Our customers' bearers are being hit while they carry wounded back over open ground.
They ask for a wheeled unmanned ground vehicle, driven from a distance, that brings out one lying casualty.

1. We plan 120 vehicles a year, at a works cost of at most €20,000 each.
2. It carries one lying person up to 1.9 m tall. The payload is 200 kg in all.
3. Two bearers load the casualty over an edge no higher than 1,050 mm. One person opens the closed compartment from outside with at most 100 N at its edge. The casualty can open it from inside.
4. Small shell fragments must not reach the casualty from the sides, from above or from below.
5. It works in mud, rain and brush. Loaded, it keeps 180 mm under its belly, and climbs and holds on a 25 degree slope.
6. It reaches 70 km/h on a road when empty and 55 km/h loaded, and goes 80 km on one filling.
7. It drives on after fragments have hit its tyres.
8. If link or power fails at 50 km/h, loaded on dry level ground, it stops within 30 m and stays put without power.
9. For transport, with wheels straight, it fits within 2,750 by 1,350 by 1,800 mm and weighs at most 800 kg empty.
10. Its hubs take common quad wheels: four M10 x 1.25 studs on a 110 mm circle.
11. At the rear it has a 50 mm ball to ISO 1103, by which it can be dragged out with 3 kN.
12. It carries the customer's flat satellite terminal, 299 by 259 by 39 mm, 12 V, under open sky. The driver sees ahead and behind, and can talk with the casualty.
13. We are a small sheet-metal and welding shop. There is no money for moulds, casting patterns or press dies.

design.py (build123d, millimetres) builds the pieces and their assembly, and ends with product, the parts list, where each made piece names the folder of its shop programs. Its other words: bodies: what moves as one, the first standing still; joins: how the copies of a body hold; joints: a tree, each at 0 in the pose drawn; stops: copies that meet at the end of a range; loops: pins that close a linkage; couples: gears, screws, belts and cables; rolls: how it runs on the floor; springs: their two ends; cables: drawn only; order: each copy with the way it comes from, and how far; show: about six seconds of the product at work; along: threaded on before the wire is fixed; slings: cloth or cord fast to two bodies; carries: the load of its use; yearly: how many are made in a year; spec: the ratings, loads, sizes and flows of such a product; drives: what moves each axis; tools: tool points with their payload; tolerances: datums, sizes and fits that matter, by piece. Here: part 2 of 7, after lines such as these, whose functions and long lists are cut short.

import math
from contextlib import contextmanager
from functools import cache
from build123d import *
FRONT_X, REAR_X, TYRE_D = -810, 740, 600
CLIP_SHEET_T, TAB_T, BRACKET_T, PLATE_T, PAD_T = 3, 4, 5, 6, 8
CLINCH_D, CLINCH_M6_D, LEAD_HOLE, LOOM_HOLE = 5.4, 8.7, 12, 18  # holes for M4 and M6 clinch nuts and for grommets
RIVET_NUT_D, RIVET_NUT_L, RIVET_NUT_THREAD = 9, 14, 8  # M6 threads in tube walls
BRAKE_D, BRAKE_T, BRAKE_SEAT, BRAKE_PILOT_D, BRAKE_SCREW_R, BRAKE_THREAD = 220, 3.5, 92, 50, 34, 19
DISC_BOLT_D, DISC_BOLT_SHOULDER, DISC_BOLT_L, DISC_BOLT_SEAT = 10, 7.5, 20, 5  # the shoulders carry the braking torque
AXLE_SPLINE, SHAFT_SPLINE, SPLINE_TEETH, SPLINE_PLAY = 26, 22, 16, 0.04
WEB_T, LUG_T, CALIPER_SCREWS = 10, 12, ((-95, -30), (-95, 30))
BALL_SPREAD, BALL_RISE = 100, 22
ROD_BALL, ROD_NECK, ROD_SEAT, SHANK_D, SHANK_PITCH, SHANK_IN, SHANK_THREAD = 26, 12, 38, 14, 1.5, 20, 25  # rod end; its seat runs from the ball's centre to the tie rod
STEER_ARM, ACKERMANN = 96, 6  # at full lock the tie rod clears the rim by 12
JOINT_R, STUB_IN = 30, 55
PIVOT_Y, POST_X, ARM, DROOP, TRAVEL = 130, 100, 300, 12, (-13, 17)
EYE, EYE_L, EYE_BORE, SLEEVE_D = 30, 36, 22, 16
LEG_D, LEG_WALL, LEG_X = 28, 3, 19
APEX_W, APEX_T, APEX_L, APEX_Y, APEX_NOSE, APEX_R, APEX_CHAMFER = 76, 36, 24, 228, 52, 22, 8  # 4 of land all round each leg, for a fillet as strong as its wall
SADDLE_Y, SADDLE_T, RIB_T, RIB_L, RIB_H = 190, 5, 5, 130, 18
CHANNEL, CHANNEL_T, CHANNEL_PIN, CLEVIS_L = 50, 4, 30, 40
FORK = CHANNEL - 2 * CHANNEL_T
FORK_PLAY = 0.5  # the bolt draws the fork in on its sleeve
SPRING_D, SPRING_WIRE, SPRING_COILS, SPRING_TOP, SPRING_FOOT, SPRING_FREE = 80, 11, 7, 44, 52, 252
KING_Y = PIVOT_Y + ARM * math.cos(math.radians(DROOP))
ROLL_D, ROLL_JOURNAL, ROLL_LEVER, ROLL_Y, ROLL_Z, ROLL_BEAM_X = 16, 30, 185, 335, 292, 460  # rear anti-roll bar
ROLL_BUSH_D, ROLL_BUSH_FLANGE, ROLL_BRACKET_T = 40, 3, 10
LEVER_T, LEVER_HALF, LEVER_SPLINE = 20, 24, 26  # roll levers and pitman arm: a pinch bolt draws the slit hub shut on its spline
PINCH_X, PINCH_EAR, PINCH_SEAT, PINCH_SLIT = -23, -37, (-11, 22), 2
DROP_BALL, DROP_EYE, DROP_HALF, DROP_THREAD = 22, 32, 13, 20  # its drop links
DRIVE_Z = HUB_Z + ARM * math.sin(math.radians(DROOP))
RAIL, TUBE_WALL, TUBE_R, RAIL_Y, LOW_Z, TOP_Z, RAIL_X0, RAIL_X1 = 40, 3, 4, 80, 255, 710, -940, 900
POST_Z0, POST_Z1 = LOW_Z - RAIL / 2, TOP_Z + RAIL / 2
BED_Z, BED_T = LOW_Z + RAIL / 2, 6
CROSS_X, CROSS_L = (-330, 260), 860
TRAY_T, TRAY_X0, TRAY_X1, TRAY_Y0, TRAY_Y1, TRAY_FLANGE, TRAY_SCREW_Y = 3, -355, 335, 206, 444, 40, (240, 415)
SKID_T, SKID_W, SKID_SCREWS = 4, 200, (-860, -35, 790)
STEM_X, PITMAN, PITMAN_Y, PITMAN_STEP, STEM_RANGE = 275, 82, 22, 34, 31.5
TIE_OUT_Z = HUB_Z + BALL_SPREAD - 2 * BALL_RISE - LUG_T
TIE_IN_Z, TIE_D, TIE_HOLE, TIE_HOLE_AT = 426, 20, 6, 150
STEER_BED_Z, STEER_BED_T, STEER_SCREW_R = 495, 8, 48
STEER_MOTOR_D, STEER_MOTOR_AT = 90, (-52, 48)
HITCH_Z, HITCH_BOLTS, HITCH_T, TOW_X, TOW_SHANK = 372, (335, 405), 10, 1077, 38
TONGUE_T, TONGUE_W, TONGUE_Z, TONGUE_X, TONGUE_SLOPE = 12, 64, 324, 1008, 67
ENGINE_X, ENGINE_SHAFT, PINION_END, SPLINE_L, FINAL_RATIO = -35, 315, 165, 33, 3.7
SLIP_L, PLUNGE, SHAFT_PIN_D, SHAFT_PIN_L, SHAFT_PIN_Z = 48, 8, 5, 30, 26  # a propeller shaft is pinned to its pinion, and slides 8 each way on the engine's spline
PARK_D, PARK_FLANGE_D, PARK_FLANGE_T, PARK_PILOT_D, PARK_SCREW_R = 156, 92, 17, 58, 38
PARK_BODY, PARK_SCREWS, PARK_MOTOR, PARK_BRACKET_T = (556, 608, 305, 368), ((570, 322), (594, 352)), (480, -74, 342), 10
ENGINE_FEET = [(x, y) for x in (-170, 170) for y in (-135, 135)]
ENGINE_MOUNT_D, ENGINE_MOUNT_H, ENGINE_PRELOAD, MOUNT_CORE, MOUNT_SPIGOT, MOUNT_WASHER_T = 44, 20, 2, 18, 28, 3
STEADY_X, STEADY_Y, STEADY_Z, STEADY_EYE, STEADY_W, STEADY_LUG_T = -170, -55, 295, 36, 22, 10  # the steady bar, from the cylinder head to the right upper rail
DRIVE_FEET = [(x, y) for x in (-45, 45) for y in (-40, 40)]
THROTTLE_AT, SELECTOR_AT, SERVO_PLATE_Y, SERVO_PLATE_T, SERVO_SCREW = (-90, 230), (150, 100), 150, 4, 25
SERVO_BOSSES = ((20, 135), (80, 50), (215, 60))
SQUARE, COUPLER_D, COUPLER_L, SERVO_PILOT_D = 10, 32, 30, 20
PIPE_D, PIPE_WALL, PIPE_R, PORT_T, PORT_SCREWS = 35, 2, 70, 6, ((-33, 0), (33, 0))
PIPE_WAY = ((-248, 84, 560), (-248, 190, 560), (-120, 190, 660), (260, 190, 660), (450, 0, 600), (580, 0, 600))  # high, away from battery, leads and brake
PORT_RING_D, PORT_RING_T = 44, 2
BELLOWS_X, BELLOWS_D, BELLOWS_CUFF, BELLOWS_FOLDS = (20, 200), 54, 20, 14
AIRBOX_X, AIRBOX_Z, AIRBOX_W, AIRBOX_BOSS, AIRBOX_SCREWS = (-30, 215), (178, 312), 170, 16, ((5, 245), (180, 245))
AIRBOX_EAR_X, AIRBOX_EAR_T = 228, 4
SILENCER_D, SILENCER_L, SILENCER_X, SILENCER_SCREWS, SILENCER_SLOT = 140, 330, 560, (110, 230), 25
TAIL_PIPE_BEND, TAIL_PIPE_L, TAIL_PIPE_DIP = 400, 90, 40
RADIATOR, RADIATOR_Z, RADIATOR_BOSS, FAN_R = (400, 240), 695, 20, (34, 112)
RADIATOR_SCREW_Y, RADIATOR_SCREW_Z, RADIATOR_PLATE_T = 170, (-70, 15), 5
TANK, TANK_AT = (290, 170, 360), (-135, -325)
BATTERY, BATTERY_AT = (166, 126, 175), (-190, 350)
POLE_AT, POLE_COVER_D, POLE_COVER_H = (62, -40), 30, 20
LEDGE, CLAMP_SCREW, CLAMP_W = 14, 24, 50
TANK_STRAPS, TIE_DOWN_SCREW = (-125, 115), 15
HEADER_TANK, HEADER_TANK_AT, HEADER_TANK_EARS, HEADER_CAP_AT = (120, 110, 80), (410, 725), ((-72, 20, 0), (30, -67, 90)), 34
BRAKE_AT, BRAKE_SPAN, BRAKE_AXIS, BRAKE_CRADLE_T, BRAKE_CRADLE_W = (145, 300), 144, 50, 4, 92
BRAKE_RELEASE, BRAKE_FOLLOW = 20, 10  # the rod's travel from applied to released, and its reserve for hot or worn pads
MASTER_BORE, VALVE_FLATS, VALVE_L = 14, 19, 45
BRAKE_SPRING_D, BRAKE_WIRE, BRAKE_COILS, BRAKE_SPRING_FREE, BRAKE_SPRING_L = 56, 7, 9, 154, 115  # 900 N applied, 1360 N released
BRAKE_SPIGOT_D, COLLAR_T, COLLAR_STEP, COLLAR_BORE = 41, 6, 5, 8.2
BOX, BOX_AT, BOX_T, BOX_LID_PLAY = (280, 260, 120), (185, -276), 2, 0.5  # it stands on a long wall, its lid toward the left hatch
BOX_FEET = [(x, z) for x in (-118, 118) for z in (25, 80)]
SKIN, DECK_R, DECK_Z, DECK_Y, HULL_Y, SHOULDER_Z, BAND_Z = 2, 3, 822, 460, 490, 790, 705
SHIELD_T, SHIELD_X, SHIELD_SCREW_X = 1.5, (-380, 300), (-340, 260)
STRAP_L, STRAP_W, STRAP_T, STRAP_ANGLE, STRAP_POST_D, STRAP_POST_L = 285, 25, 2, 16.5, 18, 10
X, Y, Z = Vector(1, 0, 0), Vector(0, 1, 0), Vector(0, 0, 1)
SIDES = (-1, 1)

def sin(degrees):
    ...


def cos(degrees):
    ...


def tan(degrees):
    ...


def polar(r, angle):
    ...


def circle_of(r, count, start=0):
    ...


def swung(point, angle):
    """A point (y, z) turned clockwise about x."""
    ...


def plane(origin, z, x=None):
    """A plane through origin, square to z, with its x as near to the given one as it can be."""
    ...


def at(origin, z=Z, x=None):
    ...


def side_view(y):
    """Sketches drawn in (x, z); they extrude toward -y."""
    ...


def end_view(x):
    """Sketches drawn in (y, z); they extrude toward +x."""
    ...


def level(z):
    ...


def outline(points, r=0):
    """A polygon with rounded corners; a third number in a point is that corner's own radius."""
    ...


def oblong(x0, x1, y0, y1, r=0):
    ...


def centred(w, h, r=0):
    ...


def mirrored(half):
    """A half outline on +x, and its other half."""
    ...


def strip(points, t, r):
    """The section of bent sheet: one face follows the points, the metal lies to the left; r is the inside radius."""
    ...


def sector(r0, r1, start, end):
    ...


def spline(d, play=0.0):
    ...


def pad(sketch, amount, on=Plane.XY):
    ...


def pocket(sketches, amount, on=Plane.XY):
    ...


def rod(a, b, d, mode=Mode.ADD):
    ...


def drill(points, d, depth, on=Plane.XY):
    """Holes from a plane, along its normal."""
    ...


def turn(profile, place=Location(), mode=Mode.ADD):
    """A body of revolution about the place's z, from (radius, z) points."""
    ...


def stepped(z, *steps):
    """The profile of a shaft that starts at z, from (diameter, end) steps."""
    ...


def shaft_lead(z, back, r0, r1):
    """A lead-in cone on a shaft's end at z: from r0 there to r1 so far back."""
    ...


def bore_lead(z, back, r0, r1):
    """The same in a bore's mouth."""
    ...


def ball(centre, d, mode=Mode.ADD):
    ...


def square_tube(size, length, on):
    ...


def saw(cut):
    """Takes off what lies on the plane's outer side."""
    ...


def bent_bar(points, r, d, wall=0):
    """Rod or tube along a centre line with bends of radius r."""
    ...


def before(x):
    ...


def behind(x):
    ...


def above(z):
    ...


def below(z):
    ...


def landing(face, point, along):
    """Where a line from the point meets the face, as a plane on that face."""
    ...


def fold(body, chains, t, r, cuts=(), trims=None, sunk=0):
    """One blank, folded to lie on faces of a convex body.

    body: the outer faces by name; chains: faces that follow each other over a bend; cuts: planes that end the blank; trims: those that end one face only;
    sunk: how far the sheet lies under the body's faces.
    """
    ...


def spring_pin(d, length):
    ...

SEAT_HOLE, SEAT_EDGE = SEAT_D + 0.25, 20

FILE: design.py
def make_saddle():
    """The upper flange of the upper arm, from the coil-over's fork to the apex; its tongue passes between the legs' welds."""
    end = APEX_Y - SADDLE_Y
    with BuildPart() as part:
        pad(outline(mirrored([(53, -25, 4), (LEG_X + 9, end - 5, 3), (LEG_X - 7, end - 5, 2), (LEG_X - 7, end)])), SADDLE_T)
    return part.part


def make_arm_rib():
    """The lower flange: under a leg of the upper arm, and on under the apex. x runs along the leg from its end, y is up."""
    leg, block, foot = -LEG_D / 2, -APEX_T / 2, -LEG_D / 2 - RIB_H
    with BuildPart() as part:
        pad(outline([(-RIB_L, leg), (-7, leg), (-3, block), (APEX_L - 4, block), (APEX_L - 4, block - 4), (4, foot, 10), (-50, foot, 40), (-RIB_L, leg - 3)]), RIB_T, level(-RIB_T / 2))
    return part.part


def bushing(outside, bore, length, lead=0.5):
    r, half = outside / 2, length / 2
    turn([(bore / 2, -half), (r - lead, -half), (r, lead - half), (r, half - lead), (r - lead, half), (bore / 2, half)])


BUSH_D, BUSH_L, BUSH_FLANGE_D, BUSH_FLANGE_T, BUSH_RELIEF = EYE_BORE + 0.1, EYE_L / 2 - 0.5, 28, 2.5, (EYE_BORE - 1, 3)
SLEEVE, FLOATING_BUSH = (SLEEVE_D - 0.15, 10.2, FORK - FORK_PLAY, 1), (BUSH_D, SLEEVE_D, EYE_L)


def make_pivot_bush():
    """Two to an arm's locating eye: their flanges take the thrust of braking and driving."""
    r, bore, (neck, wide) = BUSH_D / 2, SLEEVE_D / 2, BUSH_RELIEF
    with BuildPart() as part:
        turn([(bore, -BUSH_FLANGE_T), (BUSH_FLANGE_D / 2, -BUSH_FLANGE_T), (BUSH_FLANGE_D / 2, 0), (neck / 2, 0), (neck / 2, wide), (r, wide), (r, BUSH_L - 0.5), (r - 0.5, BUSH_L), (bore, BUSH_L)])
    return part.part


def make_floating_bush():
    """In the arm's other eye, which slides on its sleeve to suit the welded pitch of the forks."""
    with BuildPart() as part:
        bushing(*FLOATING_BUSH)
    return part.part


def make_pivot_sleeve():
    with BuildPart() as part:
        bushing(*SLEEVE)
    return part.part


def channel(z0, z1, pins):
    """Its back lies on y = 0; the pins run along x."""
    pad(oblong(-CHANNEL / 2, CHANNEL / 2, 0, CHANNEL), z1 - z0, level(z0))
    pocket(oblong(-FORK / 2, FORK / 2, CHANNEL_T, CHANNEL), z1 - z0, level(z0))
    drill([(CHANNEL_PIN, z) for z in pins], 10.2, CHANNEL, end_view(-CHANNEL / 2))


def make_pivot_post():
    with BuildPart() as part:
        channel(POST_Z0, POST_Z1, (DRIVE_Z - BALL_SPREAD, DRIVE_Z + BALL_SPREAD, *HITCH_BOLTS))
        drill([(CHANNEL_PIN, TOP_Z)], 24, CHANNEL, end_view(-CHANNEL / 2))  # the coil-over's bolt and its socket wrench pass here
    return part.part


def make_clevis():
    with BuildPart() as part:
        channel(-CLEVIS_L / 2, CLEVIS_L / 2, (0,))
    return part.part


def damper_foot(lift=0):
    """The coil-over's lower pin (y, z), with the arms raised from their ride height by an angle."""
    y, z = swung((SADDLE_Y, LEG_D / 2 + SADDLE_T + CHANNEL_PIN), DROOP - lift)
    return PIVOT_Y + y, DRIVE_Z + BALL_SPREAD + z


DAMPER_LONG, DAMPER_L, DAMPER_SHORT = (math.dist((PIVOT_Y, TOP_Z), damper_foot(lift)) for lift in (TRAVEL[0], 0, TRAVEL[1]))
DAMPER_END = 185
SPRING_L = DAMPER_L - SPRING_TOP - SPRING_FOOT


def damper_eye(z):
    rod((-12, 0, z), (12, 0, z), 30)
    half = (FORK - FORK_PLAY) / 2
    turn([(0, -half), (8, -half), (9, 1 - half), (9, half - 1), (8, half), (0, half)], at((0, 0, z), X))
    rod((-FORK / 2, 0, z), (FORK / 2, 0, z), 10.1, Mode.SUBTRACT)


def make_damper_body():
    """From its upper eye toward the lower one."""
    with BuildPart() as part:
        turn(stepped(8, (22, SPRING_TOP - 6), (SPRING_D + 2, SPRING_TOP), (SPRING_D - 2 * SPRING_WIRE - 2, SPRING_TOP + 10), (44, DAMPER_END)))
        turn(stepped(60, (36, DAMPER_END - 10), (16.1, DAMPER_END)), mode=Mode.SUBTRACT)
        damper_eye(0)
    return part.part


def make_damper_rod():
    """Its piston is the droop stop, its collar the bump stop."""
    piston, seat = DAMPER_END - 10 - (DAMPER_LONG - DAMPER_L), DAMPER_L - SPRING_FOOT
    with BuildPart() as part:
        turn(stepped(piston - 10, (35.9, piston), (16, DAMPER_END + DAMPER_L - DAMPER_SHORT), (36, seat - 8), (SPRING_D - 2 * SPRING_WIRE - 2, seat), (SPRING_D + 2, seat + 6), (22, DAMPER_L - 8)))
        damper_eye(DAMPER_L)
    return part.part


def make_coil_spring():
    """Closed and ground at both ends."""
    r = (SPRING_D - SPRING_WIRE) / 2
    rises = [SPRING_WIRE + 0.4] * 2 + [(SPRING_L - 2 * SPRING_WIRE - 0.8) / SPRING_COILS] * 2 * SPRING_COILS + [SPRING_WIRE + 0.4] * 2
    heights = [sum(rises[:k // 4]) / 2 + rises[min(k // 4, len(rises) - 1)] * (k % 4) / 8 for k in range(4 * len(rises) + 1)]
    path = Edge.make_spline([Vector(*polar(r, 45 * k), z) for k, z in enumerate(heights)])
    with BuildPart() as part:
        sweep(Face(Wire.make_circle(SPRING_WIRE / 2, plane(path @ 0, path % 0))), path, is_frenet=True)
        saw(above(0))
        saw(below(SPRING_L))
    return part.part


# ---------------------------------------------------------------- rear anti-roll bar: with it the laden body leans 8 degrees a g
DROP_X = REAR_X - APEX_W / 2 - DROP_HALF
DROP_FOOT = Vector(DROP_X, PIVOT_Y + (APEX_Y + APEX_L / 2) * cos(DROOP), DRIVE_Z - BALL_SPREAD - (APEX_Y + APEX_L / 2) * sin(DROOP))
DROP_HEAD = Vector(DROP_X, ROLL_Y + LEVER_T + DROP_HALF, ROLL_Z)
DROP_L, ROLL_X = (DROP_HEAD - DROP_FOOT).length, DROP_X - ROLL_LEVER
ROLL_BEAM_HALF = ROLL_Y - ROLL_BUSH_FLANGE - ROLL_BRACKET_T


def make_roll_bar_beam():
    with BuildPart() as part:
        square_tube(RAIL, 2 * ROLL_BEAM_HALF, side_view(ROLL_BEAM_HALF))
    return part.part


def make_roll_bar_bracket():
    """Closes an end of the beam; origin on the bar."""
    x, z, r = ROLL_BEAM_X - ROLL_X - RAIL / 2 - 4, BED_Z + RAIL / 2 - ROLL_Z, ROLL_BUSH_D / 2 + 11
    with BuildPart() as part:
        pad(outline([(x, z - RAIL / 2 - 4, 4), (r, -r, r - 5), (r, r, r - 5), (x, z + RAIL / 2 + 4, 4)]), ROLL_BRACKET_T)
        drill([(0, 0)], ROLL_BUSH_D - 0.4, ROLL_BRACKET_T)
    return part.part


def make_roll_bar_bush():
    r, bore = ROLL_BUSH_D / 2, ROLL_JOURNAL / 2 + 0.05
    with BuildPart() as part:
        turn([(bore, -16), (r - 1, -16), (r, -14), (r, 0), (r + 4, 0), (r + 4, ROLL_BUSH_FLANGE - 0.2), (bore, ROLL_BUSH_FLANGE - 0.2)])
    return part.part


def make_anti_roll_bar():
    end = [(ROLL_D / 2, ROLL_Y - 56), (ROLL_JOURNAL / 2, ROLL_Y - 24), (ROLL_JOURNAL / 2, ROLL_Y), (0, ROLL_Y)]
    with BuildPart() as part:
        turn([*((r, -z) for r, z in end[::-1]), *end])
        for s in SIDES:
            pad(spline(LEVER_SPLINE), s * (LEVER_T + 1.5), level(s * ROLL_Y))
            shaft_lead(s * (ROLL_Y + LEVER_T + 1.5), -s * 1.5, LEVER_SPLINE / 2 - 2, LEVER_SPLINE / 2 + 0.5)
    return part.part


PINCH_BOLT = at((PINCH_X, PINCH_SEAT[1], LEVER_T / 2), Y)


def lever_outline(end, half, r):
    """From the ear behind the hub to a rounded end."""
    side = [(PINCH_EAR, LEVER_HALF, 4), (LEVER_HALF / 2, LEVER_HALF, 40), (end, half, r)]
    return outline([*side, *((x, -y, r) for x, y, r in side[::-1])])


def pinch_lever(shape):
    """The ear is slit; the bolt's head lies on a milled seat, and its thread is in the far half."""
    pad(shape, LEVER_T)
    pocket(spline(LEVER_SPLINE, SPLINE_PLAY), LEVER_T)
    pocket([oblong(PINCH_EAR, 0, -PINCH_SLIT / 2, PINCH_SLIT / 2), oblong(PINCH_EAR, PINCH_SEAT[0], PINCH_SEAT[1], LEVER_HALF)], LEVER_T)
    drill([(0, 0)], 10.5, -PINCH_SEAT[1], Plane(PINCH_BOLT))
    drill([(0, 0)], 10, -2 * LEVER_HALF, Plane(PINCH_BOLT))


def roll_lever_outline():
    return lever_outline(ROLL_LEVER + 15, 14, 13)


def make_roll_lever():
    with BuildPart() as part:
        pinch_lever(roll_lever_outline())
        drill([(ROLL_LEVER, 0)], 10.2, LEVER_T)
    return part.part


def make_drop_link():
    """Two spherical eyes at right angles: the lower one's bolt runs along x."""
    with BuildPart() as part:
        rod((0, 0, 0), (0, 0, DROP_L), 10)
        for z, along in ((0, X), (DROP_L, Y)):
            rod(Z * z - along * 5.5, Z * z + along * 5.5, DROP_EYE)
            ball((0, 0, z), DROP_BALL + 0.1, Mode.SUBTRACT)
    return part.part


def make_drop_link_ball():
    with BuildPart() as part:
        ball((0, 0, 0), DROP_BALL)
        rod((0, 0, -DROP_HALF), (0, 0, DROP_HALF), 14)
        drill([(0, 0)], 10.1, 2 * DROP_HALF, level(-DROP_HALF))
    return part.part


# ================================================================ steering
TIE_SPAN = math.dist((STEM_X - PITMAN, PITMAN_Y, TIE_IN_Z), (STEER_ARM, KING_Y - ACKERMANN, TIE_OUT_Z))
TIE_L = TIE_SPAN - 2 * ROD_SEAT
PITMAN_Z = TIE_IN_Z + BALL_RISE


def make_tie_rod():
    """A left-hand thread at z = 0 and a right-hand one at the other end: turning it, by a bar through its cross hole, sets the toe."""
    with BuildPart() as part:
        rod((0, 0, 0), (0, 0, TIE_L), TIE_D)
        drill([(0, TIE_HOLE_AT)], TIE_HOLE, TIE_D, end_view(-TIE_D / 2))
        for z, s in ((0, 1), (TIE_L, -1)):
            drill([(0, 0)], SHANK_D, s * SHANK_THREAD, level(z))
            drill([(0, 0)], SHANK_D - SHANK_PITCH, s * (SHANK_THREAD + 5), level(z))
    return part.part


PITMAN_HOLES = [(PITMAN, s * PITMAN_Y) for s in SIDES]


def pitman_outline():
    return lever_outline(PITMAN + SEAT_EDGE, PITMAN_Y + SEAT_EDGE + 3, 18)


def make_pitman_arm():
    """Stepped down to the thickness that the taper seats need."""
    with BuildPart() as part:
        pinch_lever(pitman_outline())
        pocket(oblong(PITMAN_STEP, 2 * PITMAN, -PITMAN, PITMAN), LEVER_T, level(LUG_T))
        drill(PITMAN_HOLES, SEAT_HOLE, LUG_T)
    return part.part


def between_posts(*beyond):
    """A plate's outline that starts between the two posts behind an axle, and runs on through these (x, y)."""
    half = [(POST_X - CHANNEL / 2, RAIL_Y + RAIL / 2), (POST_X + CHANNEL / 2, RAIL_Y + RAIL / 2), *beyond]
    return outline([*half, *((p[0], -p[1], *p[2:]) for p in half[::-1])])


def make_toe_plate():
    with BuildPart() as part:
        pad(between_posts((STEM_X - PITMAN + SEAT_EDGE, PITMAN_Y + SEAT_EDGE - 4, 18)), LUG_T)
        drill([(STEM_X - PITMAN, s * PITMAN_Y) for s in SIDES], SEAT_HOLE, LUG_T)
    return part.part


STEER_SCREWS = circle_of(STEER_SCREW_R, 3)


def make_steering_bed():
    with BuildPart() as part:
        pad(between_posts((STEM_X + 66, 55, 30)), STEER_BED_T)
        drill([(STEM_X, 0)], 45, STEER_BED_T)
        drill([(STEM_X + x, y) for x, y in STEER_SCREWS], 11, STEER_BED_T)
    return part.part


def make_steering_unit():
    """Worm gearmotor with its driver and absolute angle sensor; z = 0 is its mounting face."""
    with BuildPart() as part:
        turn([(0, -6), (22.4, -6), (22.4, 0), (60, 0), (60, 60, 8), (34, 66), (34, 90, 4), (0, 90)])
        turn(stepped(-70, (50, 5), (STEER_MOTOR_D, 140)), at((STEER_MOTOR_AT[0], 0, STEER_MOTOR_AT[1]), -Y))
        turn(stepped(-6, (34.1, 10), (70.2, 40.1)), mode=Mode.SUBTRACT)
        drill(STEER_SCREWS, 10, 18)
    return part.part


STEM_Z, STEM_THREAD = PITMAN_Z - STEER_BED_Z - STEER_BED_T, 27


def make_steering_stem():
    with BuildPart() as part:
        turn(stepped(STEM_Z - STEM_THREAD, (20, STEM_Z + LEVER_T), (34, 10.1), (70, 40)))
        pad(spline(LEVER_SPLINE), LEVER_T - 1, level(STEM_Z + 1))
    return part.part


# ================================================================ frame
def make_upper_rail():
    with BuildPart() as part:
        square_tube(RAIL, RAIL_X1 - RAIL_X0, end_view(RAIL_X0))
    return part.part


def make_lower_rail():
    with BuildPart() as part:
        square_tube(RAIL, RAIL_X1 - RAIL_X0, end_view(RAIL_X0))
        drill([(x, 0) for x in SKID_SCREWS], RIVET_NUT_D, TUBE_WALL, level(-RAIL / 2))
    return part.part


def make_frame_tie():
    with BuildPart() as part:
        square_tube(RAIL, 2 * RAIL_Y - RAIL, side_view(RAIL_Y - RAIL / 2))
    return part.part


def make_cross_member():
    with BuildPart() as part:
        square_tube(RAIL, CROSS_L, side_view(CROSS_L / 2))
        drill([(0, s * y) for y in TRAY_SCREW_Y for s in SIDES], RIVET_NUT_D, -TUBE_WALL, level(RAIL / 2))
    return part.part


def make_drive_bed():
    with BuildPart() as part:
        pad(centred(130, 2 * RAIL_Y + 16, 6), BED_T)
        drill(DRIVE_FEET, 11, BED_T)
    return part.part


def make_engine_bed():
    with BuildPart() as part:
        pad(centred(400, 2 * ENGINE_FEET[-1][1] + 56, 20), BED_T)
        pocket(centred(270, 90, 30), BED_T)
        drill(ENGINE_FEET, MOUNT_SPIGOT, BED_T)
    return part.part


def rubber_mount(d, high, plate, rebound, preload=0):
    """Stands on a plate at z = 0; its bonded steel core runs through the plate to the rebound rubber's washer, so that it is captive every way. Both rubbers are drawn free, into the plate."""
    turn(stepped(-plate - rebound, (MOUNT_CORE, preload - plate), (MOUNT_SPIGOT, -preload), (d, high)))


def rebound_rubber(d, high, preload=0):
    """With its bonded steel washer."""
    with BuildPart() as part:
        turn([(MOUNT_CORE / 2, -preload), (d / 2, -preload), (d / 2, high + MOUNT_WASHER_T), (5.25, high + MOUNT_WASHER_T), (5.25, high), (MOUNT_CORE / 2, high)])
    return part.part


def make_engine_mount():
    with BuildPart() as part:
        rubber_mount(ENGINE_MOUNT_D, ENGINE_MOUNT_H, BED_T, ENGINE_MOUNT_H, ENGINE_PRELOAD)
        drill([(0, 0)], 10.5, -BED_T - 2 * ENGINE_MOUNT_H, level(ENGINE_MOUNT_H))
    return part.part


def make_engine_rebound_rubber():
    return rebound_rubber(ENGINE_MOUNT_D, ENGINE_MOUNT_H, ENGINE_PRELOAD)


def make_steady_bar():
    """Takes the output's torque, 295 above the shaft: the engine rolls 0.4 degrees at 350 N m, and shears the exhaust's bellows by 2. Its length is set to suit."""
    with BuildPart() as part:
        rod((STEADY_Y, 0, STEADY_W / 2), (RAIL_Y, 0, STEADY_W / 2), 12)
        pad(Pos(0, STEADY_W / 2) * hexagon(17), 50, end_view((STEADY_Y + RAIL_Y) / 2 - 25))
        for x in (STEADY_Y, RAIL_Y):
            turn(stepped(0, (20, 2), (STEADY_EYE, STEADY_W - 2), (20, STEADY_W)), Pos(x, 0))
        drill([(STEADY_Y, 0), (RAIL_Y, 0)], 10.2, STEADY_W)
    return part.part


def make_steady_lug():
    """Hangs under the rail; origin at its hole."""
    half, top = RAIL / 2 - TUBE_R, TOP_Z - RAIL / 2 - DRIVE_Z - STEADY_Z
    with BuildPart() as part:
        pad(outline(mirrored([(half, top), (half, -half, half - 1)])), -STEADY_LUG_T)
        drill([(0, 0)], 10.5, -STEADY_LUG_T)
    return part.part


def make_parking_bracket():
    """On the side of the left lower rail, against a post; drawn in (x, z)."""
    post = REAR_X - POST_X - CHANNEL / 2
    with BuildPart() as part:
        pad(outline([(post - 70, POST_Z0 + 5, 6), (post, POST_Z0 + 5), (post, PARK_BODY[3]), (post - 30, PARK_BODY[3], 12), (post - 70, 328, 20)]), PARK_BRACKET_T)
        drill(PARK_SCREWS, 10.5, PARK_BRACKET_T)
    return part.part


def make_radiator_plate():
    """An ear on each front post, outside the fan; it is cut back from the hole for the coil-over's wrench. Heights run from the fan's axis."""
    post, outer, (low, high), wrench = RAIL_Y + RAIL / 2 + CHANNEL, RADIATOR_SCREW_Y + 16, RADIATOR_SCREW_Z, TOP_Z - RADIATOR_Z - 22
    with BuildPart() as part:
        pad(outline([(post - 22, low - 20), (outer, low - 20), (outer, high + 16), (post, high + 16), (post, wrench), (post - 22, wrench)], 5), RADIATOR_PLATE_T)
        drill([(RADIATOR_SCREW_Y, z) for z in RADIATOR_SCREW_Z], 9, RADIATOR_PLATE_T)
    return part.part


def make_silencer_bracket():
    with BuildPart() as part:
        pad(oblong(SILENCER_SCREWS[0] - 26, SILENCER_SCREWS[1] + 26, -RAIL_Y, RAIL_Y, 6), PLATE_T)
        pocket([Pos(x, 0) * centred(SILENCER_SLOT, 9, 4.5) for x in SILENCER_SCREWS], PLATE_T)
    return part.part


def make_skid_plate():
    with BuildPart() as part:
        pad(strip([(RAIL_X0 - 75, 105), (RAIL_X0 - 8, 0), (RAIL_X1, 0)][::-1], SKID_T, 6), SKID_W, side_view(SKID_W / 2))
        drill([(x, s * RAIL_Y) for x in SKID_SCREWS for s in SIDES], 6.6, -SKID_T)
    return part.part


def tray(s):
    """A channel: its outer edge is folded down past the cross members' ends, its inner edge between them."""
    faces = {"floor": below(TRAY_T), "inner": plane((0, s * TRAY_Y0, 0), Y * -s), "outer": plane((0, s * TRAY_Y1, 0), Y * s)}
    between = [behind(CROSS_X[0] + RAIL / 2 + 3 * TRAY_T), before(CROSS_X[1] - RAIL / 2 - 3 * TRAY_T)]
    fold(faces, [["inner", "floor", "outer"]], TRAY_T, TRAY_T, [behind(TRAY_X0), before(TRAY_X1), above(TRAY_T - TRAY_FLANGE)], {"inner": between})
    drill([(x, s * y) for x in CROSS_X for y in TRAY_SCREW_Y], 6.6, TRAY_T)
    drill(TRAY_NUTS[s], CLINCH_M6_D, TRAY_T)


def clamp_screws(size, centre):
    return [(centre[0] + s * (size[0] / 2 + CLAMP_SCREW), centre[1]) for s in SIDES]


def strap_screws(size, centre, straps):
    return [(centre[0] + x, centre[1] + s * (size[1] / 2 + TIE_DOWN_SCREW)) for x in straps for s in SIDES]


CRADLE_SCREWS = [(BRAKE_AT[0], BRAKE_AT[1] + s * 37) for s in SIDES]
BOX_SCREWS = [(BOX_AT[0] + x, BOX_AT[1] - z) for x, z in BOX_FEET]
TRAY_NUTS = {-1: clamp_screws(TANK, TANK_AT) + strap_screws(TANK, TANK_AT, TANK_STRAPS), 1: clamp_screws(BATTERY, BATTERY_AT) + strap_screws(BATTERY, BATTERY_AT, [0]) + CRADLE_SCREWS}


def make_left_tray():
    with BuildPart() as part:
        tray(-1)
        drill(BOX_SCREWS, 6.6, TRAY_T)
    return part.part


def make_right_tray():
    with BuildPart() as part:
        tray(1)
    return part.part


def make_hold_down():
    """Its lip lies on the ledge of the tank or the battery; origin at its screw, lip toward +x."""
    with BuildPart() as part:
        pad(strip([(-9, 0), (12, 0), (12, LEDGE), (CLAMP_SCREW - 0.2, LEDGE)], SKIN, SKIN), CLAMP_W, side_view(CLAMP_W / 2))
        drill([(0, 0)], 6.6, SKIN)
    return part.part


def tie_down(size):
    """Webbing over a case, drawn tight by its ratchet between two end plates."""
    y, z, end = size[1] / 2, size[2], size[1] / 2 + TIE_DOWN_SCREW + 9
    with BuildPart() as part:
        pad(strip([(-end, 0), (-y, 0), (-y, z), (y, z), (y, 0), (end, 0)], STRAP_T, 0.1), STRAP_W, end_view(-STRAP_W / 2))
        pad(centred(STRAP_W + 6, 70, 4), 18, level(z + STRAP_T))
        drill(strap_screws(size, (0, 0), [0]), 6.6, STRAP_T)
    return part.part


def make_tank_strap():
    return tie_down(TANK)


def make_battery_strap():
    return tie_down(BATTERY)


def make_hitch_plate():
    with BuildPart() as part:
        pad(oblong(-150, 150, HITCH_BOLTS[0] - 19, HITCH_BOLTS[1] + 19, 10), HITCH_T)
        drill([(s * PIVOT_Y, z) for z in HITCH_BOLTS for s in SIDES], 11, HITCH_T)
    return part.part


HITCH_X = REAR_X + POST_X + CHANNEL / 2
TONGUE_BACK = plane((TONGUE_X, 0, TONGUE_Z), (sin(TONGUE_SLOPE), 0, cos(TONGUE_SLOPE))).offset(-TONGUE_T)
BEAM_END = landing(TONGUE_BACK, (0, 0, HITCH_Z), X).origin.X


def make_hitch_beam():
    with BuildPart() as part:
        square_tube(RAIL, 200, end_view(HITCH_X + HITCH_T))
        saw(plane((BEAM_END, 0, 0), TONGUE_BACK.z_dir))
    return part.part


def make_hitch_tongue():
    with BuildPart() as part:
        pad(strip([(TOW_X + 32, TONGUE_Z), (TONGUE_X, TONGUE_Z), (TONGUE_X - 84 / tan(TONGUE_SLOPE), TONGUE_Z + 84)], TONGUE_T, 26), TONGUE_W, side_view(TONGUE_W / 2))
        drill([(TOW_X, 0)], 20.5, -TONGUE_T, level(TONGUE_Z))
    return part.part


def make_tow_ball():
    """50 mm ball to ISO 1103."""
    with BuildPart() as part:
        turn([(0, -TOW_SHANK), (10, -TOW_SHANK), (10, 0), (23, 0), (23, 6), (14, 14), (14, 40), (0, 40)])
        ball((0, 0, 52), 50)
    return part.part


# ================================================================ drivetrain, bought; origins lie on the propeller shafts' line
FOOT_DROP = BED_Z + BED_T - DRIVE_Z
ENGINE_DROP, ECU = FOOT_DROP + ENGINE_MOUNT_H, (70, 200, -15, 25, 135)
CRANK, CYLINDER_LEAN, STARTER_POST = (-110, 40), 35, (-93, 92)
PORT, STEADY_SEAT = plane(Vector(PIPE_WAY[0]) - Vector(ENGINE_X, 0, DRIVE_Z), Y), end_view(STEADY_X)


def port_outline():
    return outline([(-47, -10, 8), (0, -31, 26), (47, -10, 8), (47, 10, 8), (0, 31, 26), (-47, 10, 8)])


def make_exhaust_flange():
    with BuildPart() as part:
        pad(port_outline(), PORT_T)
        drill([(0, 0)], PIPE_D + 0.3, PORT_T)
        drill(PORT_SCREWS, 9, PORT_T)
    return part.part


def make_exhaust_ring():
    """As the flange has crushed it."""
    with BuildPart() as part:
        rod((0, 0, 0), (0, 0, -PORT_RING_T), PORT_RING_D - 0.4)
        drill([(0, 0)], PIPE_D + 1, -PORT_RING_T)
    return part.part

def make_engine():
    """Single-cylinder engine with its variator and range gearbox in one case."""
    bore = at((CRANK[0], 0, CRANK[1]), (-sin(CYLINDER_LEAN), 0, cos(CYLINDER_LEAN)))
    with BuildPart() as part:
        pad(outline([(-235, -70), (255, -70), (255, 135), (20, 170), (-235, 150)], 45), 220, side_view(110))
        pad(centred(130, 140, 25), 215, Plane(bore))  # cylinder and head
        pad(centred(140, 150, 25), 26, Plane(bore).offset(190))
        pad(centred(110, 120, 25), 52, Plane(bore).offset(215))  # cam cover
        turn([(0, 0), (95, 0), (95, 35, 10), (70, 60, 8), (0, 60)], at((CRANK[0], -110, CRANK[1]), -Y))  # generator cover
        pad(outline([(-215, -60, 95), (275, -60, 115), (275, 195, 115), (-215, 140, 95)]), -90, side_view(110))  # variator cover
        rod((10, -105, -30), (10, -135, -30), 70)  # oil filter
        rod((-215, 0, THROTTLE_AT[1]), (-45, 0, THROTTLE_AT[1]), 52)  # throttle body
        rod((THROTTLE_AT[0], 0, THROTTLE_AT[1]), (THROTTLE_AT[0], -110, THROTTLE_AT[1]), 30)
        pad(port_outline(), -30, PORT)  # exhaust port
        drill([(0, 0)], PIPE_D - 2 * PIPE_WALL, -25, PORT)
        drill([(0, 0)], PORT_RING_D, -PORT_RING_T, PORT)
        drill(PORT_SCREWS, 8, -14, PORT)
        rod((-262, 0, 0), (262, 0, 0), 64)
        for x, y in ENGINE_FEET:
            pad(oblong(x - 22, x + 22, 0.6 * y, y + math.copysign(22, y), 21), 36, level(ENGINE_DROP))
        pad(oblong(*ECU[:4], 6), ECU[4] - 100, side_view(-100))  # control unit and regulator
        for x, z in SERVO_BOSSES:
            rod((x, -100, z), (x, -SERVO_PLATE_Y, z), 22)
        for x, d in ((120, 40), (AIRBOX_EAR_X, 24)):  # the airbox rests here
            rod((x, 0, 120), (x, 0, AIRBOX_Z[0]), d)
        rod((*STARTER_POST, 140), (*STARTER_POST, 184), 16)
        pad(oblong(STEADY_Y - 15, STEADY_Y + 15, 225, STEADY_Z + 15, 14), -24, STEADY_SEAT)
        drill([(STEADY_Y, STEADY_Z)], 10, -20, STEADY_SEAT)
        turn(stepped(-262, (30.1, -20.1), (60.2, 20.1), (30.1, 262)), at((0, 0, 0), X), Mode.SUBTRACT)
        for x, z in (THROTTLE_AT, SELECTOR_AT):
            turn(stepped(79.9, (20.2, 86.1), (14.1, 110)), at((x, 0, z), -Y), Mode.SUBTRACT)
        drill(ENGINE_FEET, 10, 20, level(ENGINE_DROP))
        drill([(AIRBOX_EAR_X, 0)], 6, -16, level(AIRBOX_Z[0]))
        drill(SERVO_BOSSES, 8, -16, side_view(-SERVO_PLATE_Y))
    return part.part


def make_engine_output():
    with BuildPart() as part:
        turn(stepped(SLIP_L - ENGINE_SHAFT, (30, -20), (60, 20), (30, ENGINE_SHAFT - SLIP_L)))
        pad(spline(SHAFT_SPLINE), 2 * ENGINE_SHAFT, level(-ENGINE_SHAFT))
    return part.part


COUPLER_Y = SERVO_PLATE_Y - 2 - COUPLER_L


def drive_square(z, length):
    pad(centred(SQUARE - 0.06, SQUARE - 0.06, 1), length, level(z))
    shaft_lead(z + length, -math.copysign(3, length), SQUARE / 2 - 1, SQUARE / 2 + 2)


def make_control_spindle():
    """The engine's throttle spindle and selector shaft end alike."""
    with BuildPart() as part:
        turn(stepped(80, (20, 86), (14, COUPLER_Y)))
        drive_square(COUPLER_Y, COUPLER_L / 2 - 1)
    return part.part


def make_coupler():
    # Oldham coupling; its two hubs and the disc that slides between them are drawn as one
    with BuildPart() as part:
        bushing(COUPLER_D, SQUARE - 1, COUPLER_L)
        pocket(centred(SQUARE, SQUARE), COUPLER_L, level(-COUPLER_L / 2))
        for s in SIDES:
            bore_lead(s * COUPLER_L / 2, -s * 1.5, SQUARE / 2 + 1, SQUARE / 2 - 0.5)
    return part.part


def servo_screws(centre=(0, 0)):
    return [(centre[0] + x, centre[1] + y) for x, y in circle_of(SERVO_SCREW, 2)]


def make_servo_plate():
    with BuildPart() as part:
        pad(outline([(-135, 195), (-135, 270), (-50, 270), (45, 160), (190, 145), (236, 75), (230, 38), (62, 30), (-4, 120), (-50, 182)], 12), SERVO_PLATE_T)
        drill(SERVO_BOSSES, 9, SERVO_PLATE_T)
        drill([THROTTLE_AT, SELECTOR_AT], SERVO_PILOT_D + 0.2, SERVO_PLATE_T)
        drill(servo_screws(THROTTLE_AT) + servo_screws(SELECTOR_AT), 5.5, SERVO_PLATE_T)
    return part.part


def servo(d, length):
    """z = 0 is the mounting face; the case lies on +z."""
    pilot = SERVO_PILOT_D / 2
    turn([(0, -3), (pilot - 0.6, -3), (pilot, -2.4), (pilot, 0), (d / 2, 0), (d / 2, length, 4), (0, length)])
    turn(stepped(-3, (14.1, 5.9), (30.2, 14.1)), mode=Mode.SUBTRACT)
    drill(servo_screws(), 5, 10)


def make_throttle_servo():
    with BuildPart() as part:
        servo(62, 48)
    return part.part


def make_selector_servo():
    with BuildPart() as part:
        servo(78, 72)
    return part.part


def servo_output():
    face = -SERVO_PLATE_T - 1.9
    turn(stepped(face, (14, 6), (30, 14)))
    drive_square(face, 1 - COUPLER_L / 2)


def make_throttle_servo_output():
    with BuildPart() as part:
        servo_output()
    return part.part


def make_selector_servo_output():
    with BuildPart() as part:
        servo_output()
    return part.part


AIRBOX_SHIELD_Y = AIRBOX_W / 2 + AIRBOX_BOSS


def make_airbox():
    """The filter comes out under the lid on its left, through the hatch."""
    z = THROTTLE_AT[1]
    with BuildPart() as part:
        pad(oblong(*AIRBOX_X, *AIRBOX_Z, 25), AIRBOX_W, side_view(AIRBOX_W / 2))
        pad(oblong(-10, 135, AIRBOX_Z[0] + 14, AIRBOX_Z[1] - 14, 15), 6, side_view(-AIRBOX_W / 2))
        pad(oblong(AIRBOX_X[1] - 30, AIRBOX_EAR_X + 12, -15, 15, 8), AIRBOX_EAR_T, level(AIRBOX_Z[0]))
        drill([(AIRBOX_EAR_X, 0)], 6.6, AIRBOX_EAR_T, level(AIRBOX_Z[0]))
        rod((-62, 0, z), (-25, 0, z), 62)
        rod((-62, 0, z), (-20, 0, z), 52, Mode.SUBTRACT)
        pocket(oblong(-27, 212, 181, 309, 22), AIRBOX_W - 6, side_view(AIRBOX_W / 2 - 3))
        drill([(170, 270)], 50, 10, side_view(5 - AIRBOX_W / 2))
        for x, height in AIRBOX_SCREWS:
            rod((x, AIRBOX_W / 2, height), (x, AIRBOX_SHIELD_Y, height), 18)
        drill(AIRBOX_SCREWS, 6, AIRBOX_BOSS, side_view(AIRBOX_SHIELD_Y))
    return part.part


def make_airbox_shield():
    # Bright sheet with air behind it keeps the heat of the header and its flange off the plastic airbox
    front = AIRBOX_X[0] - AIRBOX_BOSS
    with BuildPart() as part:
        pad(strip([(front, 40), (front, AIRBOX_SHIELD_Y), (AIRBOX_X[1], AIRBOX_SHIELD_Y)], SHIELD_T, 3), AIRBOX_Z[1] - AIRBOX_Z[0], level(AIRBOX_Z[0]))
        drill(AIRBOX_SCREWS, 6.6, -SHIELD_T, side_view(AIRBOX_SHIELD_Y))
    return part.part


PROP_L = (REAR_X - FRONT_X) / 2 - (ENGINE_SHAFT - SLIP_L) - (PINION_END - SPLINE_L) - PLUNGE
PARK_BOLTS = circle_of(PARK_SCREW_R, 4, 45)


def shaft_pin_hole(z):
    rod((0, -SHAFT_PIN_L, z), (0, SHAFT_PIN_L, z), SHAFT_PIN_D, Mode.SUBTRACT)


def propeller_shaft():
    """Splined sleeves and two booted joints; z = 0 lies on the pinion's shoulder."""
    end = [(SHAFT_PIN_L / 2, 0), (SHAFT_PIN_L / 2, 84), (28, 90), (28, 116), (20, 124), (24, 131), (15, 142)]
    turn([(0, 0), *end, *((r, PROP_L - z) for r, z in end[::-1]), (0, PROP_L)])
    pocket(spline(SHAFT_SPLINE, SPLINE_PLAY), SPLINE_L + 2)
    pocket(spline(SHAFT_SPLINE, SPLINE_PLAY), -SLIP_L - 2, level(PROP_L))
    shaft_pin_hole(SHAFT_PIN_Z)


def make_propeller_shaft():
    with BuildPart() as part:
        propeller_shaft()
    return part.part


def make_flanged_propeller_shaft():
    """The rear one carries the parking brake's disc."""
    face, pilot = level(PARK_FLANGE_T), PARK_PILOT_D / 2
    with BuildPart() as part:
        propeller_shaft()
        turn([(14, 0), (PARK_FLANGE_D / 2, 0), (PARK_FLANGE_D / 2, PARK_FLANGE_T), (pilot, PARK_FLANGE_T), (pilot, PARK_FLANGE_T + 4.5), (pilot - 0.5, PARK_FLANGE_T + 5), (14, PARK_FLANGE_T + 5)])
        drill(PARK_BOLTS, DISC_BOLT_D, -DISC_BOLT_SEAT, face)
        drill(PARK_BOLTS, 8, -PARK_FLANGE_T, face)
    return part.part


def make_shaft_pin():
    return spring_pin(SHAFT_PIN_D, SHAFT_PIN_L)


def make_parking_disc(stock=0):
    """Hardened and ground like the wheels' discs."""
    face, t = level(-stock), BRAKE_T + 2 * stock
    with BuildPart() as part:
        rod((0, 0, -stock), (0, 0, t - stock), PARK_D)
        drill([(0, 0)], PARK_PILOT_D + 0.3, t, face)
        drill(PARK_BOLTS, DISC_BOLT_D, t, face)
    return part.part


PARK_SEAT, PARK_DISC_X = side_view(-RAIL_Y - RAIL / 2), REAR_X - PINION_END + SPLINE_L - PARK_FLANGE_T


def make_parking_caliper():
    """Its motor runs a self-locking screw against the pad, so that it holds with neither current nor fluid; the hexagon on its tail winds it off by hand."""
    x, y, z = PARK_MOTOR
    with BuildPart() as part:
        pad(oblong(*PARK_BODY, 6), -50, PARK_SEAT)
        rod(PARK_MOTOR, (PARK_BODY[0] + 6, y, z), 48)
        pad(Pos(y, z) * hexagon(10), -8, end_view(x))
        pocket(oblong(PARK_DISC_X - BRAKE_T - 0.3, PARK_DISC_X + 0.3, -PARK_D / 2 - 3, 0), 100, level(PARK_BODY[2]))
        drill(PARK_SCREWS, 10, -17, PARK_SEAT)
    return part.part


DRIVE_HALF, SHIFTER = PIVOT_Y - STUB_IN, (90, 70, 115)


def make_final_drive():
    """Bevel gearbox with a lockable differential; its pinion points to +x."""
    with BuildPart() as part:
        turn([(0, 1 - DRIVE_HALF), (40, 1 - DRIVE_HALF), (44, -52), (76, -40, 14), (76, 40, 14), (44, 52), (40, DRIVE_HALF - 1), (0, DRIVE_HALF - 1)], at((0, 0, 0), Y))
        turn([(0, 40), (42, 40), (40, 90), (30, 128), (0, 128)], at((0, 0, 0), X))
        pad(centred(120, 110, 12), 34, level(FOOT_DROP))
        pad(centred(*SHIFTER[:2], 12), SHIFTER[2] - 58, level(58))  # shift motor
        turn(stepped(-DRIVE_HALF, (56.1, -15.1), (110.2, 15.1), (56.1, DRIVE_HALF)), at((0, 0, 0), Y), Mode.SUBTRACT)
        turn(stepped(50, (40.2, 76.1), (28.1, 128)), at((0, 0, 0), X), Mode.SUBTRACT)
        drill(DRIVE_FEET, 10, 20, level(FOOT_DROP))
    return part.part


def make_final_drive_pinion():
    with BuildPart() as part:
        turn(stepped(55.5, (40, 76), (28, PINION_END - SPLINE_L)))
        pad(spline(SHAFT_SPLINE), SPLINE_L, level(PINION_END - SPLINE_L))
        shaft_pin_hole(PINION_END - SPLINE_L + SHAFT_PIN_Z)
    return part.part


def make_final_drive_output():
    with BuildPart() as part:
        turn(stepped(-DRIVE_HALF, (56, -15), (110, 15), (56, DRIVE_HALF)))
        for s in SIDES:
            pocket(spline(AXLE_SPLINE, SPLINE_PLAY), -s * 42, level(s * DRIVE_HALF))
    return part.part


HEADER_WAY = (*PIPE_WAY[:3], (BELLOWS_X[0] + BELLOWS_CUFF, *PIPE_WAY[2][1:]))
LINK_PIPE_WAY = ((BELLOWS_X[1] - BELLOWS_CUFF, *PIPE_WAY[2][1:]), *PIPE_WAY[3:])


def make_header_pipe():
    with BuildPart() as part:
        bent_bar(HEADER_WAY, PIPE_R, PIPE_D, PIPE_WALL)
    return part.part


def make_link_pipe():
    with BuildPart() as part:
        bent_bar(LINK_PIPE_WAY, PIPE_R, PIPE_D, PIPE_WALL)
    return part.part


def make_exhaust_bellows():
    """Takes up the pipes' 8 mm of growth, their bending errors and the engine's shake."""
    length, cuff = BELLOWS_X[1] - BELLOWS_X[0], PIPE_D / 2 + 2
    pitch = (length - 2 * BELLOWS_CUFF) / BELLOWS_FOLDS
    folds = [(r, BELLOWS_CUFF + pitch * (k + share), corner) for k in range(BELLOWS_FOLDS) for r, share, corner in ((cuff, 0.2, 0), (BELLOWS_D / 2, 0.2, 2.5), (BELLOWS_D / 2, 0.8, 2.5), (cuff, 0.8, 0))]
    with BuildPart() as part:
        turn([(PIPE_D / 2 + 0.05, 0), (cuff, 0), *folds, (cuff, length), (PIPE_D / 2 + 0.05, length)])
    return part.part


SILENCER_SEAT = TOP_Z - RAIL / 2 - PLATE_T
SILENCER_HANG = SILENCER_SEAT - PIPE_WAY[-1][2]


def make_silencer():
    """From its inlet, which is clamped on the link pipe, along +x; its tail pipe dips under the hull's rear wall."""
    r, neck = SILENCER_D / 2, SILENCER_L + 10
    with BuildPart() as part:
        turn([(0, 0), (21, 0), (21, 4), (24, 4), (24, 18), (21, 18), (21, 28), (r, 40, 10), (r, SILENCER_L, 10), (24, neck), (0, neck)], at((0, 0, 0), X))
        for x in SILENCER_SCREWS:
            rod((x, 0, r - 6), (x, 0, SILENCER_HANG), 22)
        turn(stepped(0, (PIPE_D, 22), (32, 44), (SILENCER_D - 16, SILENCER_L - 4), (36, neck)), at((0, 0, 0), X), Mode.SUBTRACT)
        bent_bar([(neck, 0, 0), (TAIL_PIPE_BEND, 0, 0), (TAIL_PIPE_BEND + TAIL_PIPE_L * cos(TAIL_PIPE_DIP), 0, -TAIL_PIPE_L * sin(TAIL_PIPE_DIP))], PIPE_R, 42, 2)
        drill([(x, 0) for x in SILENCER_SCREWS], 8, -13, level(SILENCER_HANG))
    return part.part


RADIATOR_SCREWS = [(s * RADIATOR_SCREW_Y, z) for s in SIDES for z in RADIATOR_SCREW_Z]


def make_radiator():
    """With its fan, whose 358 cm2 pass 22 kW at 15 m/s and a rise of 35 K; it stands on four bosses at z = 0, and the core lies on +z."""
    (w, h), (hub, tip), core = RADIATOR, FAN_R, RADIATOR_BOSS + 34
    with BuildPart() as part:
        pad(centred(w, h, 8), 34, level(core))
        pad(centred(w - 6, h - 6, 12), 34, level(RADIATOR_BOSS))
        turn([(hub, RADIATOR_BOSS), (tip, RADIATOR_BOSS), (tip, core - 2), (hub, core - 2)], mode=Mode.SUBTRACT)
        for k in range(7):
            pad(sector(hub - 2, tip - 4, 360 / 7 * k, 360 / 7 * k + 32), 3, level(RADIATOR_BOSS + 14))
        pocket([oblong(x - 3, x + 3, 25 - h / 2, h / 2 - 25) for x in range(-180, 181, 18)], -8, level(core + 34))
        for point in RADIATOR_SCREWS:
            rod((*point, 0), (*point, RADIATOR_BOSS), 22)
        drill(RADIATOR_SCREWS, 8, 18)
    return part.part


def make_header_tank():
    """The coolant's highest point and its filler, under the right rim flap; z = 0 lies on the bay wall, y is up."""
    w, h, depth = HEADER_TANK
    with BuildPart() as part:
        pad(centred(w, h, 12), depth)
        for x, y, angle in HEADER_TANK_EARS:
            pad(Pos(x, y) * Rot(0, 0, angle) * oblong(-10, 16, -12, 12, 4), 4, level(PAD_T))
        pocket(centred(w - 6, h - 6, 9), depth - 6, level(3))
        turn(stepped(h / 2, (30, h / 2 + 10), (44, h / 2 + 22)), at((HEADER_CAP_AT, 0, depth / 2), Y))
        drill([ear[:2] for ear in HEADER_TANK_EARS], 6.6, 4, level(PAD_T))
    return part.part


def ledged(size):
    """A case with a ledge at each end, and a notch in that for the hold-down."""
    pad(centred(size[0] + 20, 90, 4), LEDGE + 10)
    pocket(centred(size[0] + 20, CLAMP_W + 0.2), 10, level(LEDGE))
    pad(centred(*size[:2], 10), size[2])


def make_fuel_tank():
    with BuildPart() as part:
        ledged(TANK)
        pocket(centred(TANK[0] - 8, TANK[1] - 8, 6), TANK[2] - 8, level(4))
        turn(stepped(-22, (56, 44), (70, 66)), Pos(50, -35, TANK[2]) * Rot(35, 0, 0))  # the filler leans toward the rim flap
        turn(stepped(TANK[2], (80, TANK[2] + 8), (16, TANK[2] + 22)), Pos(-70, 20))  # pump and level sender
    return part.part


def make_battery():
    with BuildPart() as part:
        ledged(BATTERY)
        for s in SIDES:
            turn([(0, 0), (POLE_COVER_D / 2, 0), (POLE_COVER_D / 2, POLE_COVER_H, 4), (0, POLE_COVER_H)], Pos(s * POLE_AT[0], POLE_AT[1], BATTERY[2]))
    return part.part


# ================================================================ brake control: a spring applies it, the actuator holds it off; x runs along the push rod
BRAKE_SCREWS, ACTUATOR_SCREWS = ([(s * y, BRAKE_AXIS) for s in SIDES] for y in (22, 35))
SPRING_X = BRAKE_CRADLE_T - BRAKE_SPAN / 2
COLLAR_X = SPRING_X + BRAKE_SPRING_L
PUSH_X, BRAKE_STROKE = COLLAR_X + COLLAR_T, BRAKE_RELEASE + BRAKE_FOLLOW


def make_brake_cradle():
    half, top = BRAKE_SPAN / 2, BRAKE_AXIS + 32
    with BuildPart() as part:
        pad(strip([(-half, top), (-half, 0), (half, 0), (half, top)], BRAKE_CRADLE_T, BRAKE_CRADLE_T), BRAKE_CRADLE_W, side_view(BRAKE_CRADLE_W / 2))
        for s, hole, screws in ((-1, BRAKE_SPIGOT_D + 0.4, ACTUATOR_SCREWS), (1, 18, BRAKE_SCREWS)):
            drill([(0, BRAKE_AXIS)], hole, -s * BRAKE_CRADLE_T, end_view(s * half))
            drill(screws, 6.6, -s * BRAKE_CRADLE_T, end_view(s * half))
        drill([(0, y - BRAKE_AT[1]) for _, y in CRADLE_SCREWS], 6.6, BRAKE_CRADLE_T)
    return part.part


def make_brake_cheek():
    """Ties the cradle's two ends together against the spring's push."""
    with BuildPart() as part:
        pad(oblong(1 - BRAKE_SPAN / 2, BRAKE_SPAN / 2 - 1, BRAKE_AXIS - 24, BRAKE_AXIS + 24, 2), BRAKE_CRADLE_T)
    return part.part


ROD_LINE = at((0, 0, BRAKE_AXIS), X)


def make_brake_actuator():
    """Its nose centres the spring; the screw in its tail winds the brake off by hand, for towing."""
    face, nose = -BRAKE_SPAN / 2, BRAKE_SPIGOT_D / 2
    with BuildPart() as part:
        pad(Pos(0, BRAKE_AXIS) * centred(88, 50, 8), -135, end_view(face))
        rod((face - 135, 0, BRAKE_AXIS + 42), (face - 35, 0, BRAKE_AXIS + 42), 46)
        turn([(0, face), (nose, face), (nose, face + 15), (nose - 1, face + 16), (0, face + 16)], ROD_LINE)
        pad(Pos(0, BRAKE_AXIS) * hexagon(13), -8, end_view(face - 135))
        turn(stepped(face - 70, (24.1, face - 60 + BRAKE_STROKE), (16.1, face + 16)), ROD_LINE, Mode.SUBTRACT)
        drill(ACTUATOR_SCREWS, 6, -12, end_view(face))
    return part.part


def make_brake_rod():
    piston = BRAKE_RELEASE - BRAKE_SPAN / 2 - 60
    with BuildPart() as part:
        turn(stepped(piston - 10, (24, piston), (16, COLLAR_X - COLLAR_STEP), (8, PUSH_X + 12)), ROD_LINE)
    return part.part


def make_brake_spring():
    with BuildPart() as part:
        rod((0, 0, 0), (0, 0, BRAKE_SPRING_L), BRAKE_SPRING_D)
        drill([(0, 0)], BRAKE_SPRING_D - 2 * BRAKE_WIRE, BRAKE_SPRING_L)
    return part.part


COLLAR_OUTSIDE = [(BRAKE_SPIGOT_D / 2 - 1, -COLLAR_STEP), (BRAKE_SPIGOT_D / 2, 1 - COLLAR_STEP), (BRAKE_SPIGOT_D / 2, 0), (BRAKE_SPRING_D / 2, 0), (BRAKE_SPRING_D / 2, COLLAR_T)]


def make_spring_collar():
    """Clamped between the actuator's rod and the master piston."""
    with BuildPart() as part:
        turn([(0, -COLLAR_STEP), *COLLAR_OUTSIDE, (0, COLLAR_T)])
        drill([(0, 0)], COLLAR_BORE, COLLAR_STEP + COLLAR_T, level(-COLLAR_STEP))
    return part.part


REAR_OUTLET = plane((BRAKE_SPAN / 2 + 72, -22, BRAKE_AXIS), -Y)


def make_master_cylinder():
    face = BRAKE_SPAN / 2
    with BuildPart() as part:
        pad(Pos(0, BRAKE_AXIS) * centred(60, 36, 12), 14, end_view(face))
        rod((face, 0, BRAKE_AXIS), (face + 100, 0, BRAKE_AXIS), 32)
        turn(stepped(BRAKE_AXIS + 10, (18, BRAKE_AXIS + 26), (48, BRAKE_AXIS + 70), (52, BRAKE_AXIS + 82)), Pos(face + 55, 0))  # reservoir
        turn(stepped(-12, (22, 0)), REAR_OUTLET.location)
        turn(stepped(face, (12.1, face + 10), (MASTER_BORE, face + 40 + BRAKE_STROKE)), ROD_LINE, Mode.SUBTRACT)
        drill([(0, 0)], 10, -11, REAR_OUTLET)
        drill(BRAKE_SCREWS, 6, 12, end_view(face))
    return part.part


def make_limiting_valve():
    """In the rear circuit's port: it passes no more than 3.4 MPa."""
    with BuildPart() as part:
        pad(hexagon(VALVE_FLATS), VALVE_L - 12)
        turn(stepped(-10, (10, 0), (16, VALVE_L)))
    return part.part
